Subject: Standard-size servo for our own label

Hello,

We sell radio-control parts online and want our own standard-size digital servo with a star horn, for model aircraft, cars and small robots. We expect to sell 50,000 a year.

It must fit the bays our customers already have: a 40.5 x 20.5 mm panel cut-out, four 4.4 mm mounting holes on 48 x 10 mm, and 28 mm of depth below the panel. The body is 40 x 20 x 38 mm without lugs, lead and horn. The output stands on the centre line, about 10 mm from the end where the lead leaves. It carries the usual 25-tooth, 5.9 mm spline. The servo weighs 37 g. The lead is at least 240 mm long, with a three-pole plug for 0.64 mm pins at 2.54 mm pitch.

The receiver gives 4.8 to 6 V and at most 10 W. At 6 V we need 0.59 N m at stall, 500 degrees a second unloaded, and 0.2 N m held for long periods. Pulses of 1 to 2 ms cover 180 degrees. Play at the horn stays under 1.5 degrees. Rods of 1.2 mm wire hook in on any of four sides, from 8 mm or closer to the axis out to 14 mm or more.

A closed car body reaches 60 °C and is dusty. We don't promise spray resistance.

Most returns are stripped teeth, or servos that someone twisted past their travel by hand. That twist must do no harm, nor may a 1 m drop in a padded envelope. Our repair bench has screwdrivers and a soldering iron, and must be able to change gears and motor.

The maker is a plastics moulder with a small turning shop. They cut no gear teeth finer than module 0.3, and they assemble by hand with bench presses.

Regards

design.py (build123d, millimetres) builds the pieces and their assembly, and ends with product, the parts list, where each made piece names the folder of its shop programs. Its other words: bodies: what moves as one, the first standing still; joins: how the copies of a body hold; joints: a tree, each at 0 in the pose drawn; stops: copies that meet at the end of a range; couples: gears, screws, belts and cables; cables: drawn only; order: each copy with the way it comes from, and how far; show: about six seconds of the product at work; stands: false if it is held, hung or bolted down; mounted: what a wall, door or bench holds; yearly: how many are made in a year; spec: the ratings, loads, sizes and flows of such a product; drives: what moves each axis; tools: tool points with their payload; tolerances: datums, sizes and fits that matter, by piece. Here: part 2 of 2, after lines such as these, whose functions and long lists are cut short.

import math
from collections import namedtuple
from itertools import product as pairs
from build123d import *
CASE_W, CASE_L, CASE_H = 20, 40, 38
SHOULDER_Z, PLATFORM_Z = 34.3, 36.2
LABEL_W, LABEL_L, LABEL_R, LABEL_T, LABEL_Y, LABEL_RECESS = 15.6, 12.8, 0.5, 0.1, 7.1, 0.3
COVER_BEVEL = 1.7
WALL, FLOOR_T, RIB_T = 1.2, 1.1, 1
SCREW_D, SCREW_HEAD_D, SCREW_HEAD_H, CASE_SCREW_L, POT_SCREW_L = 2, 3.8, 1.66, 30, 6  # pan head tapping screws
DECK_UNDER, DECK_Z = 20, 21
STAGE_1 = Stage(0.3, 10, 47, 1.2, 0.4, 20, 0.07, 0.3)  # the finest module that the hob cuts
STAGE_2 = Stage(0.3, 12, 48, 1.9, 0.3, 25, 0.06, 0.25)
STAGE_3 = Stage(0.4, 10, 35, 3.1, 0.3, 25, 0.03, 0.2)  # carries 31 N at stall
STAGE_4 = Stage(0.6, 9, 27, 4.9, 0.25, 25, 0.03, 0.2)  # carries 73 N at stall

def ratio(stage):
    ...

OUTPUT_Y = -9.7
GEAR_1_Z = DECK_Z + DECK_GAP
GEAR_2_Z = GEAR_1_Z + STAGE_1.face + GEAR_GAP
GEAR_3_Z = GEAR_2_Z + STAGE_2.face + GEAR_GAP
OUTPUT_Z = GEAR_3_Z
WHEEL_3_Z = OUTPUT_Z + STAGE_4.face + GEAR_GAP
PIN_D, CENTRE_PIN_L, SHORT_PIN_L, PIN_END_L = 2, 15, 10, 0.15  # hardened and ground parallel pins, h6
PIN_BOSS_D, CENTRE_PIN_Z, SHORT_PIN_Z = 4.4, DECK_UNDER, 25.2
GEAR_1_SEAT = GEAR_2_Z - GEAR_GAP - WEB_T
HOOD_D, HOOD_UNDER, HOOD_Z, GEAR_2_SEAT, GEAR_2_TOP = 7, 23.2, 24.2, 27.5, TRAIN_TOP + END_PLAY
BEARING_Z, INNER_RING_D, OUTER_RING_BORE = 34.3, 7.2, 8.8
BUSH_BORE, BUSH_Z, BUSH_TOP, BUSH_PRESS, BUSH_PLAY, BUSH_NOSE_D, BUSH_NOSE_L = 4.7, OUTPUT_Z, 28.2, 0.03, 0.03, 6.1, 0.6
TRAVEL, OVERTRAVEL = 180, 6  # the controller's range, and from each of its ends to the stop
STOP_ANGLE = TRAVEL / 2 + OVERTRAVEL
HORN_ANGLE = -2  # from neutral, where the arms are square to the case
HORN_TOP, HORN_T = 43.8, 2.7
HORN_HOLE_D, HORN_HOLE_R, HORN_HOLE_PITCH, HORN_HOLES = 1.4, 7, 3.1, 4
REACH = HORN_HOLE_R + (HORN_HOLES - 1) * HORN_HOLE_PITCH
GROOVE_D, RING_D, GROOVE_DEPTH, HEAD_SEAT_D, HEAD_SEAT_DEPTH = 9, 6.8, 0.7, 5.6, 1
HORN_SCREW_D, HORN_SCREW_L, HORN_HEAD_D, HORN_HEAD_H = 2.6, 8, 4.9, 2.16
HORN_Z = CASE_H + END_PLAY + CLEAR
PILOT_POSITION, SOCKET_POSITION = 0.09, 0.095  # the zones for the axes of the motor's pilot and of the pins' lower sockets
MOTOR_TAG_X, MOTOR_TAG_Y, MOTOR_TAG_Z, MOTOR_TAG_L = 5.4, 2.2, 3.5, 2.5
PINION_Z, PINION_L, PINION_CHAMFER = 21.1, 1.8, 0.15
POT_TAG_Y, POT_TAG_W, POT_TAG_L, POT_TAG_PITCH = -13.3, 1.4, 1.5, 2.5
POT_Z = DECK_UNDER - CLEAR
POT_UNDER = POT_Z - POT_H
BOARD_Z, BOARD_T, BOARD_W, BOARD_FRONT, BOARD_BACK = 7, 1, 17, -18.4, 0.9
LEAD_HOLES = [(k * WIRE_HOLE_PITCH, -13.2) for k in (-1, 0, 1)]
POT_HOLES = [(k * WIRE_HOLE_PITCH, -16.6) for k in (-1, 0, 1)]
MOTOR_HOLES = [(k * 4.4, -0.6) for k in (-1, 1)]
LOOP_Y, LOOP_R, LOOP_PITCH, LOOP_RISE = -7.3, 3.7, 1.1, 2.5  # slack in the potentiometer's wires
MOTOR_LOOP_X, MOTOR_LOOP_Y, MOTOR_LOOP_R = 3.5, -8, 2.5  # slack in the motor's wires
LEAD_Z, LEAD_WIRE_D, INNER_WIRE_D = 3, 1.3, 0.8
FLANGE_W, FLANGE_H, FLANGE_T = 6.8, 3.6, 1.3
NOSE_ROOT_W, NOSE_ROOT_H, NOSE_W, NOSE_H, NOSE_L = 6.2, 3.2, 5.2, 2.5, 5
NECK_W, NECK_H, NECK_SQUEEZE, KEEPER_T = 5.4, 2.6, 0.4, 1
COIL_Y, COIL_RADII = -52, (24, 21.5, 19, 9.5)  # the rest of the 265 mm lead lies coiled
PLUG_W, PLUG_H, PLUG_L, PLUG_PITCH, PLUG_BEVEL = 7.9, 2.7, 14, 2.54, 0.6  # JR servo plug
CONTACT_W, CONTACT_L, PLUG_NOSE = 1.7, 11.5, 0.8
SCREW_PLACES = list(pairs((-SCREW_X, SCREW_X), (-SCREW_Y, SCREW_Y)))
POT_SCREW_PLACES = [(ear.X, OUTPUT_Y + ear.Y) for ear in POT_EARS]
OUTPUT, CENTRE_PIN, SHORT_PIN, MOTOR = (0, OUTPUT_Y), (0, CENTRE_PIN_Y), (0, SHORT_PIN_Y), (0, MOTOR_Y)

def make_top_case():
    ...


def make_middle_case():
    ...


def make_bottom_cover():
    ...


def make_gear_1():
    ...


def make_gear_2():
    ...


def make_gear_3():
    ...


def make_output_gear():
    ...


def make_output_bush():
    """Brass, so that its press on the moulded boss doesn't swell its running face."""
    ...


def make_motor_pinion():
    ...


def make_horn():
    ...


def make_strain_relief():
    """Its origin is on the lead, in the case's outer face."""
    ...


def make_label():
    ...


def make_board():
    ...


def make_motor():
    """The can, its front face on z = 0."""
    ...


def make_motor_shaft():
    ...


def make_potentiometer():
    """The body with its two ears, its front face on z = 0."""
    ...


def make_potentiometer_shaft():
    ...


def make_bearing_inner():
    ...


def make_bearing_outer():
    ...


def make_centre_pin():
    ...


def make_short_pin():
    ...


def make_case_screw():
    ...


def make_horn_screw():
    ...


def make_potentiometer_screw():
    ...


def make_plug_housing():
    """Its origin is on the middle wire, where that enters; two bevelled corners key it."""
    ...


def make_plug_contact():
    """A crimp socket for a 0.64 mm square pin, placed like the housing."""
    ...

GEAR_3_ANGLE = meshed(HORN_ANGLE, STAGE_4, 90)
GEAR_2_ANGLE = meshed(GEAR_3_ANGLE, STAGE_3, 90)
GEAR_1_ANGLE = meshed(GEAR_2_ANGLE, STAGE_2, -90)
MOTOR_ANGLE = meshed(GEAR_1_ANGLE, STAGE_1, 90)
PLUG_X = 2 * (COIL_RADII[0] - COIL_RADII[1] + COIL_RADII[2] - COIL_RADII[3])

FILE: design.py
if __name__ == "__main__":
    case_screw, pot_screw, contact = make_case_screw(), make_potentiometer_screw(), make_plug_contact()
    assembly = Compound(children=[
        Location((0, 0, 0)) * make_middle_case(),  # Middle case-1
        Location((0, 0, 0)) * make_top_case(),  # Top case-1
        Location((0, 0, 0)) * make_bottom_cover(),  # Bottom cover-1
        *[Location((x, y, COVER_BEVEL), (180, 0, 0)) * case_screw for x, y in SCREW_PLACES],  # Case screw
        Location((0, LABEL_Y, PLATFORM_Z - LABEL_RECESS)) * make_label(),  # Label-1
        Location((*MOTOR, DECK_UNDER)) * make_motor(),  # Motor-1
        Location((*MOTOR, DECK_UNDER)) * make_motor_shaft(),  # Motor shaft-1
        Location((*MOTOR, PINION_Z), MOTOR_ANGLE) * make_motor_pinion(),  # Motor pinion-1
        Location((*CENTRE_PIN, CENTRE_PIN_Z)) * make_centre_pin(),  # Centre pin-1
        Location((*SHORT_PIN, SHORT_PIN_Z)) * make_short_pin(),  # Short pin-1
        Location((*CENTRE_PIN, GEAR_1_Z), GEAR_1_ANGLE) * make_gear_1(),  # Gear 1-1
        Location((*SHORT_PIN, GEAR_2_Z), GEAR_2_ANGLE) * make_gear_2(),  # Gear 2-1
        Location((*CENTRE_PIN, GEAR_3_Z), GEAR_3_ANGLE) * make_gear_3(),  # Gear 3-1
        Location((*OUTPUT, BUSH_Z)) * make_output_bush(),  # Output bush-1
        Location((*OUTPUT, OUTPUT_Z), HORN_ANGLE) * make_output_gear(),  # Output gear-1
        Location((*OUTPUT, BEARING_Z)) * make_bearing_inner(),  # Bearing inner-1
        Location((*OUTPUT, BEARING_Z)) * make_bearing_outer(),  # Bearing outer-1
        Location((*OUTPUT, HORN_Z), HORN_ANGLE) * make_horn(),  # Horn-1
        Location((*OUTPUT, HORN_TOP - HEAD_SEAT_DEPTH), 20) * make_horn_screw(),  # Horn screw-1
        Location((*OUTPUT, POT_Z)) * make_potentiometer(),  # Potentiometer-1
        Location((*OUTPUT, POT_Z), HORN_ANGLE) * make_potentiometer_shaft(),  # Potentiometer shaft-1
        *[Location((x, y, POT_UNDER), (180, 0, 0)) * pot_screw for x, y in POT_SCREW_PLACES],  # Potentiometer screw
        Location((0, 0, BOARD_Z)) * make_board(),  # Board-1
        Location((0, -CASE_L / 2, LEAD_Z)) * make_strain_relief(),  # Strain relief-1
        Location((PLUG_X, COIL_Y, PLUG_H / 2)) * make_plug_housing(),  # Plug housing-1
        *[Location((PLUG_X + k * PLUG_PITCH, COIL_Y, PLUG_H / 2)) * contact for k in (-1, 0, 1)],  # Plug contact
    ])


def lead_wire(k, colour):
    """One wire of the lead: from its hole in the board, through the strain relief and round the coil to its contact."""
    side, floor = k * LEAD_WIRE_D, LEAD_WIRE_D / 2
    way = [([*LEAD_HOLES[k + 1], BOARD_Z], [0, 0, -1]),
           ([side, -CASE_L / 2 + WALL + KEEPER_T, LEAD_Z], [0, -1, 0]),
           ([side, -CASE_L / 2 - FLANGE_T - NOSE_L, LEAD_Z], [0, -1, 0]),
           ([side, COIL_Y + 9, floor], [0, -1, 0]),
           ([side, COIL_Y, floor], [0, -1, 0])]
    x = 0
    for half, radius in enumerate(COIL_RADII):
        centre = x + radius * (-1) ** half
        x += 2 * radius * (-1) ** half
        for step in range(1, 5):
            fan = max(0, step - 2) / 2 * (radius == COIL_RADII[-1])  # the wires part and rise toward the plug
            angle, r = math.pi * (1 + half + step / 4), radius - side - fan * k * (PLUG_PITCH - LEAD_WIRE_D)
            way.append(([centre + r * math.cos(angle), COIL_Y + r * math.sin(angle), floor + fan * (PLUG_H / 2 - floor)], [-math.sin(angle), math.cos(angle), 0]))
    way.append(([PLUG_X + k * PLUG_PITCH, COIL_Y - (PLUG_L - PLUG_NOSE - CONTACT_L), PLUG_H / 2], [0, -1, 0]))
    return {"d": LEAD_WIRE_D, "finish": colour, "through": [["case", *point] for point in way]}


def motor_wire(k, colour):
    """It lies in a loop under the board, so that it is soldered outside the case and the board comes out on it."""
    (x, y), side, r = MOTOR_HOLES[k], 2 * k - 1, MOTOR_LOOP_R
    high, low = BOARD_Z - r, MOTOR_TAG_Z - INNER_WIRE_D
    way = [([x, y, BOARD_Z], [0, 0, -1]),
           ([x, y - r, high], [0, -1, 0]),
           ([side * (MOTOR_LOOP_X + r), MOTOR_LOOP_Y, high], [0, -1, 0]),
           ([side * MOTOR_LOOP_X, MOTOR_LOOP_Y - r, (high + low) / 2], [-side, 0, -0.3]),
           ([side * (MOTOR_LOOP_X - r), MOTOR_LOOP_Y, low], [0, 1, 0]),
           ([side * MOTOR_TAG_X, MOTOR_TAG_Y, MOTOR_TAG_Z], [side * 0.3, 1, 0])]
    return {"d": INNER_WIRE_D, "finish": colour, "through": [["case", *point] for point in way]}


def potentiometer_wire(k, colour):
    """It lies in a loop between board and potentiometer, so that the board comes out of the case on its wires."""
    (x, y), r = POT_HOLES[k + 1], LOOP_R + k * LOOP_PITCH
    low, high = BOARD_Z + BOARD_T + LOOP_RISE, POT_UNDER - POT_TAG_L + INNER_WIRE_D / 2
    way = [([x, y, BOARD_Z + BOARD_T], [0, 0, 1]),
           ([x, y + LOOP_RISE, low], [0, 1, 0]),
           ([r, LOOP_Y, low], [0, 1, 0]),
           ([0, LOOP_Y + r, low], [-1, 0, 0]),
           ([-r, LOOP_Y, (low + high) / 2], [0, -1, 0.3]),
           ([-k * POT_TAG_PITCH, POT_TAG_Y + POT_TAG_W / 2, high], [0, -1, 0])]
    return {"d": INNER_WIRE_D, "finish": colour, "through": [["case", *point] for point in way]}


def horn_hole(r):
    return [r * math.cos(math.radians(HORN_ANGLE)), OUTPUT_Y + r * math.sin(math.radians(HORN_ANGLE)), HORN_TOP]


def hinge(name, moves, place, z, **more):
    return {"name": name, "type": "hinge", "on": "case", "moves": moves, "at": [*place, z], "axis": [0, 0, 1], **more}


def put(*copies, way=1, travel=25):
    return {"put": list(copies), "from": [0, 0, way], "travel": travel}


BLACK = "#2b2b2d plastic"
MOTOR_NAME = "brushed DC motor 17 x 18 mm, 6 V, 3.6 Ohm, 4.7 mN m at stall, 19000 rpm, knurled shaft"
POT_NAME = "servo potentiometer 5 kOhm linear, 11 mm, 220 degrees, two ears"
BEARING_NAME = "ball bearing MR106 open 6 x 10 x 2.5"
STALL_TORQUE = 0.59
END_ANGLES = [-TRAVEL / 2 - HORN_ANGLE, TRAVEL / 2 - HORN_ANGLE]
SEATS = [(MOTOR, (DECK_UNDER + DECK_Z) / 2, PILOT_POSITION),
         (CENTRE_PIN, (CENTRE_PIN_Z + GEAR_1_SEAT) / 2, SOCKET_POSITION),
         (SHORT_PIN, (SHORT_PIN_Z + GEAR_2_SEAT) / 2, SOCKET_POSITION)]
STOP_ANGLES = [-STOP_ANGLE - HORN_ANGLE, STOP_ANGLE - HORN_ANGLE]

product = {
    "name": "Standard digital RC servo",
    "yearly": 50000,
    "pieces": {
        "Top case": {"folder": "top_case", "material": "ABS", "finish": BLACK},
        "Middle case": {"folder": "middle_case", "material": "PBT-GF30", "finish": BLACK},
        "Bottom cover": {"folder": "bottom_cover", "material": "ABS", "finish": BLACK},
        "Gear 1": {"folder": "gear_1", "material": "acetal (POM)", "finish": "white plastic"},
        "Gear 2": {"folder": "gear_2", "material": "PA6-GF30", "finish": "white plastic"},
        "Gear 3": {"folder": "gear_3", "material": "PA6-GF30", "finish": "white plastic"},
        "Output gear": {"folder": "output_gear", "material": "PA6-GF30", "finish": BLACK},
        "Output bush": {"folder": "output_bush", "material": "brass C360", "finish": "brass"},
        "Motor pinion": {"folder": "motor_pinion", "material": "brass C360", "finish": "brass"},
        "Horn": {"folder": "horn", "material": "PA6-GF30", "finish": BLACK},
        "Strain relief": {"folder": "strain_relief", "material": "TPE", "finish": "black rubber"},
        "Label": {"folder": "label", "material": "PET", "finish": "white plastic"},
        "Board": {"folder": "board", "material": "FR4", "finish": "green"},
        "Motor": {"bought": MOTOR_NAME, "material": "steel", "finish": "zinc steel", "grams": 15.7},
        "Motor shaft": {"bought": MOTOR_NAME, "material": "steel", "finish": "steel", "grams": 0.3},
        "Potentiometer": {"bought": POT_NAME, "material": "plastic", "finish": "black plastic", "grams": 1.1},
        "Potentiometer shaft": {"bought": POT_NAME, "material": "brass", "finish": "brass", "grams": 0.7},
        "Bearing inner": {"bought": BEARING_NAME, "material": "bearing steel 100Cr6", "finish": "steel", "grams": 0.2},
        "Bearing outer": {"bought": BEARING_NAME, "material": "bearing steel 100Cr6", "finish": "steel", "grams": 0.4},
        "Centre pin": {"bought": f"hardened and ground dowel pin {PIN_D}x{CENTRE_PIN_L}, h6", "material": "bearing steel 100Cr6", "finish": "steel", "grams": 0.37},
        "Short pin": {"bought": f"hardened and ground dowel pin {PIN_D}x{SHORT_PIN_L}, h6", "material": "bearing steel 100Cr6", "finish": "steel", "grams": 0.25},
        "Case screw": {"bought": f"TAPPING {SCREW_D}x{CASE_SCREW_L}", "finish": "zinc steel"},
        "Horn screw": {"bought": f"TAPPING {HORN_SCREW_D}x{HORN_SCREW_L}", "finish": "blackened steel"},
        "Potentiometer screw": {"bought": f"TAPPING {SCREW_D}x{POT_SCREW_L}", "finish": "zinc steel"},
        "Plug housing": {"bought": "JR servo plug, 3 poles at 2.54 mm, 6 V DC 3 A supply and signal", "material": "PA6", "finish": "black plastic", "grams": 0.2},
        "Plug contact": {"bought": "JR servo plug crimp contact 3 A", "material": "brass C260", "finish": "gold", "grams": 0.07},
    },
    "bodies": {
        "case": ["Middle case-1"],
        "output": ["Output gear-1", "Bearing inner-1", "Horn-1", "Horn screw-1", "Potentiometer shaft-1"],
        "gear 3": ["Gear 3-1"],
        "gear 2": ["Gear 2-1"],
        "gear 1": ["Gear 1-1"],
        "rotor": ["Motor shaft-1", "Motor pinion-1"],
    },
    "joins": [
        ["Motor pinion-1", "Motor shaft-1", "press"],
        # The pins and the bush stay in the middle case when the top case is lifted
        *[[copy, "Middle case-1", "press"] for copy in ("Centre pin-1", "Short pin-1", "Output bush-1")],
        # These four bear on crush ribs
        ["Motor-1", "Middle case-1", "press"],
        *[[copy, "Output gear-1", "press"] for copy in ("Potentiometer shaft-1", "Bearing inner-1", "Horn-1")],
        ["Label-1", "Top case-1", "glue"],
        *[[f"Plug contact-{n}", "Plug housing-1", "snap"] for n in (1, 2, 3)],
    ],
    "joints": [
        hinge("output", "output", OUTPUT, BEARING_Z, range=END_ANGLES),
        hinge("gear 3", "gear 3", CENTRE_PIN, WHEEL_3_Z),
        hinge("gear 2", "gear 2", SHORT_PIN, WHEEL_3_Z),
        hinge("gear 1", "gear 1", CENTRE_PIN, GEAR_2_Z),
        hinge("rotor", "rotor", MOTOR, DECK_UNDER),
    ],
    "stops": [{"joint": "output", "at": end, "between": ["Output gear-1", "Top case-1"]} for end in STOP_ANGLES],
    # With the motor held, teeth, bores and sockets leave the horn just under 1 degree of play
    "couples": [
        {"follows": "gear 3", "drive": "output", "ratio": -ratio(STAGE_4), "between": ["Gear 3-1", "Output gear-1"]},
        {"follows": "gear 2", "drive": "gear 3", "ratio": -ratio(STAGE_3), "between": ["Gear 2-1", "Gear 3-1"]},
        {"follows": "gear 1", "drive": "gear 2", "ratio": -ratio(STAGE_2), "between": ["Gear 1-1", "Gear 2-1"]},
        {"follows": "rotor", "drive": "gear 1", "ratio": -ratio(STAGE_1), "between": ["Motor pinion-1", "Gear 1-1"]},
    ],
    # After lead and bridge the motor stalls with 3.6 mN m at 4.8 V and 4.5 at 6 V: x 197 x 70 % is 0.49 and 0.62 N m; a third may last.
    "drives": [{"joint": "output", "by": ["Motor-1", "Motor shaft-1"], "rated": 0.2, "peak": STALL_TORQUE, "speed": 500, "brake": False}],
    "tools": [{"on": "Horn-1", "at": horn_hole(REACH), "payload_kg": 1.2}],  # the lasting torque at the outer hole
    # Rails: 4.8 to 6 V, 1.6 A at stall, from the receiver by the red and black wires of the lead (26 AWG);
    #        3.3 V, 10 mA, from the regulator U1 for the controller U2 and the potentiometer.
    # Motor: the 4 A MOSFET bridge Q1 to Q4, by two wires. Potentiometer: U2's converter, by three wires.
    # Command: 1 to 2 ms pulses by the white wire to U2. There is no brake or stop button: pulling the plug cuts the drive.
    # U2's program (position loop, dead time) knows a stall by full drive with the potentiometer at rest, and after 2 s cuts the drive to a third.
    # It is loaded at TP1 and is no part of this design
    "cables": [
        lead_wire(-1, "black plastic"), lead_wire(0, "#c8201e plastic"), lead_wire(1, "white plastic"),
        motor_wire(0, "black plastic"), motor_wire(1, "#c8201e plastic"),
        potentiometer_wire(-1, "green plastic"), potentiometer_wire(0, "yellow plastic"), potentiometer_wire(1, "#c8201e plastic"),
    ],
    "order": [
        {"put": ["Middle case-1"]},
        put("Centre pin-1", "Short pin-1"),
        put("Output bush-1"),
        # Motor, potentiometer and the lead with its strain relief are soldered to the board on the bench, before any of them goes in;
        # the board hangs outside on its wires until the end. Wires and grease have no steps of their own
        put("Potentiometer-1", "Potentiometer shaft-1", way=-1, travel=32),
        put("Potentiometer screw-1", "Potentiometer screw-2", way=-1),
        {"group": "drive", "steps": [{"put": ["Motor-1", "Motor shaft-1"]}, put("Motor pinion-1", travel=5)]},
        put("@drive", way=-1),
        put("Gear 1-1"),
        put("Gear 2-1"),
        put("Output gear-1"),
        put("Gear 3-1"),
        put("Bearing inner-1", "Bearing outer-1"),  # by its inner ring, down to the shoulder; the gear stands on the bush
        put("Top case-1"),  # slides over bearing and pins without force
        put("Board-1", way=-1),
        put("Strain relief-1", way=-1),
        put("Bottom cover-1", way=-1),
        put(*[f"Case screw-{n}" for n in (1, 2, 3, 4)], way=-1, travel=35),
        put("Label-1"),
        put("Horn-1"),
        put("Horn screw-1"),
        {"group": "plug", "steps": [{"put": ["Plug housing-1"]}, {"put": [f"Plug contact-{n}" for n in (1, 2, 3)], "from": [0, 1, 0], "travel": PLUG_L}]},
        put("@plug"),
    ],
    "show": [
        {"move": {"output": 60}, "seconds": 1},
        {"move": {"output": -60}, "seconds": 1.4},
        {"move": {"output": 90}, "seconds": 1.4},
        {"move": {"output": -86}, "seconds": 1.5},
        {"move": {"output": 0}, "seconds": 1},
    ],
    # The mould is corrected after the first shots until the motor's pilot and the gear pins' sockets hold their places
    "tolerances": {"Middle case": {"features": [{"at": [*place, z], "position": zone} for place, z, zone in SEATS]}},
    "stands": False,
    "mounted": ["Top case-1"],  # in use its lugs are screwed into a servo bay
    "spec": {
        "grams": 37, "volts": 6, "watts": 10,
        "loads": [{"joint": "output", "newton_metres": STALL_TORQUE},
                  *[{"on": "Horn-1", "newtons": round(1000 * STALL_TORQUE / r), "way": [0, 1, 0], "at": horn_hole(r)} for r in (HORN_HOLE_R, REACH)]],
    },
}
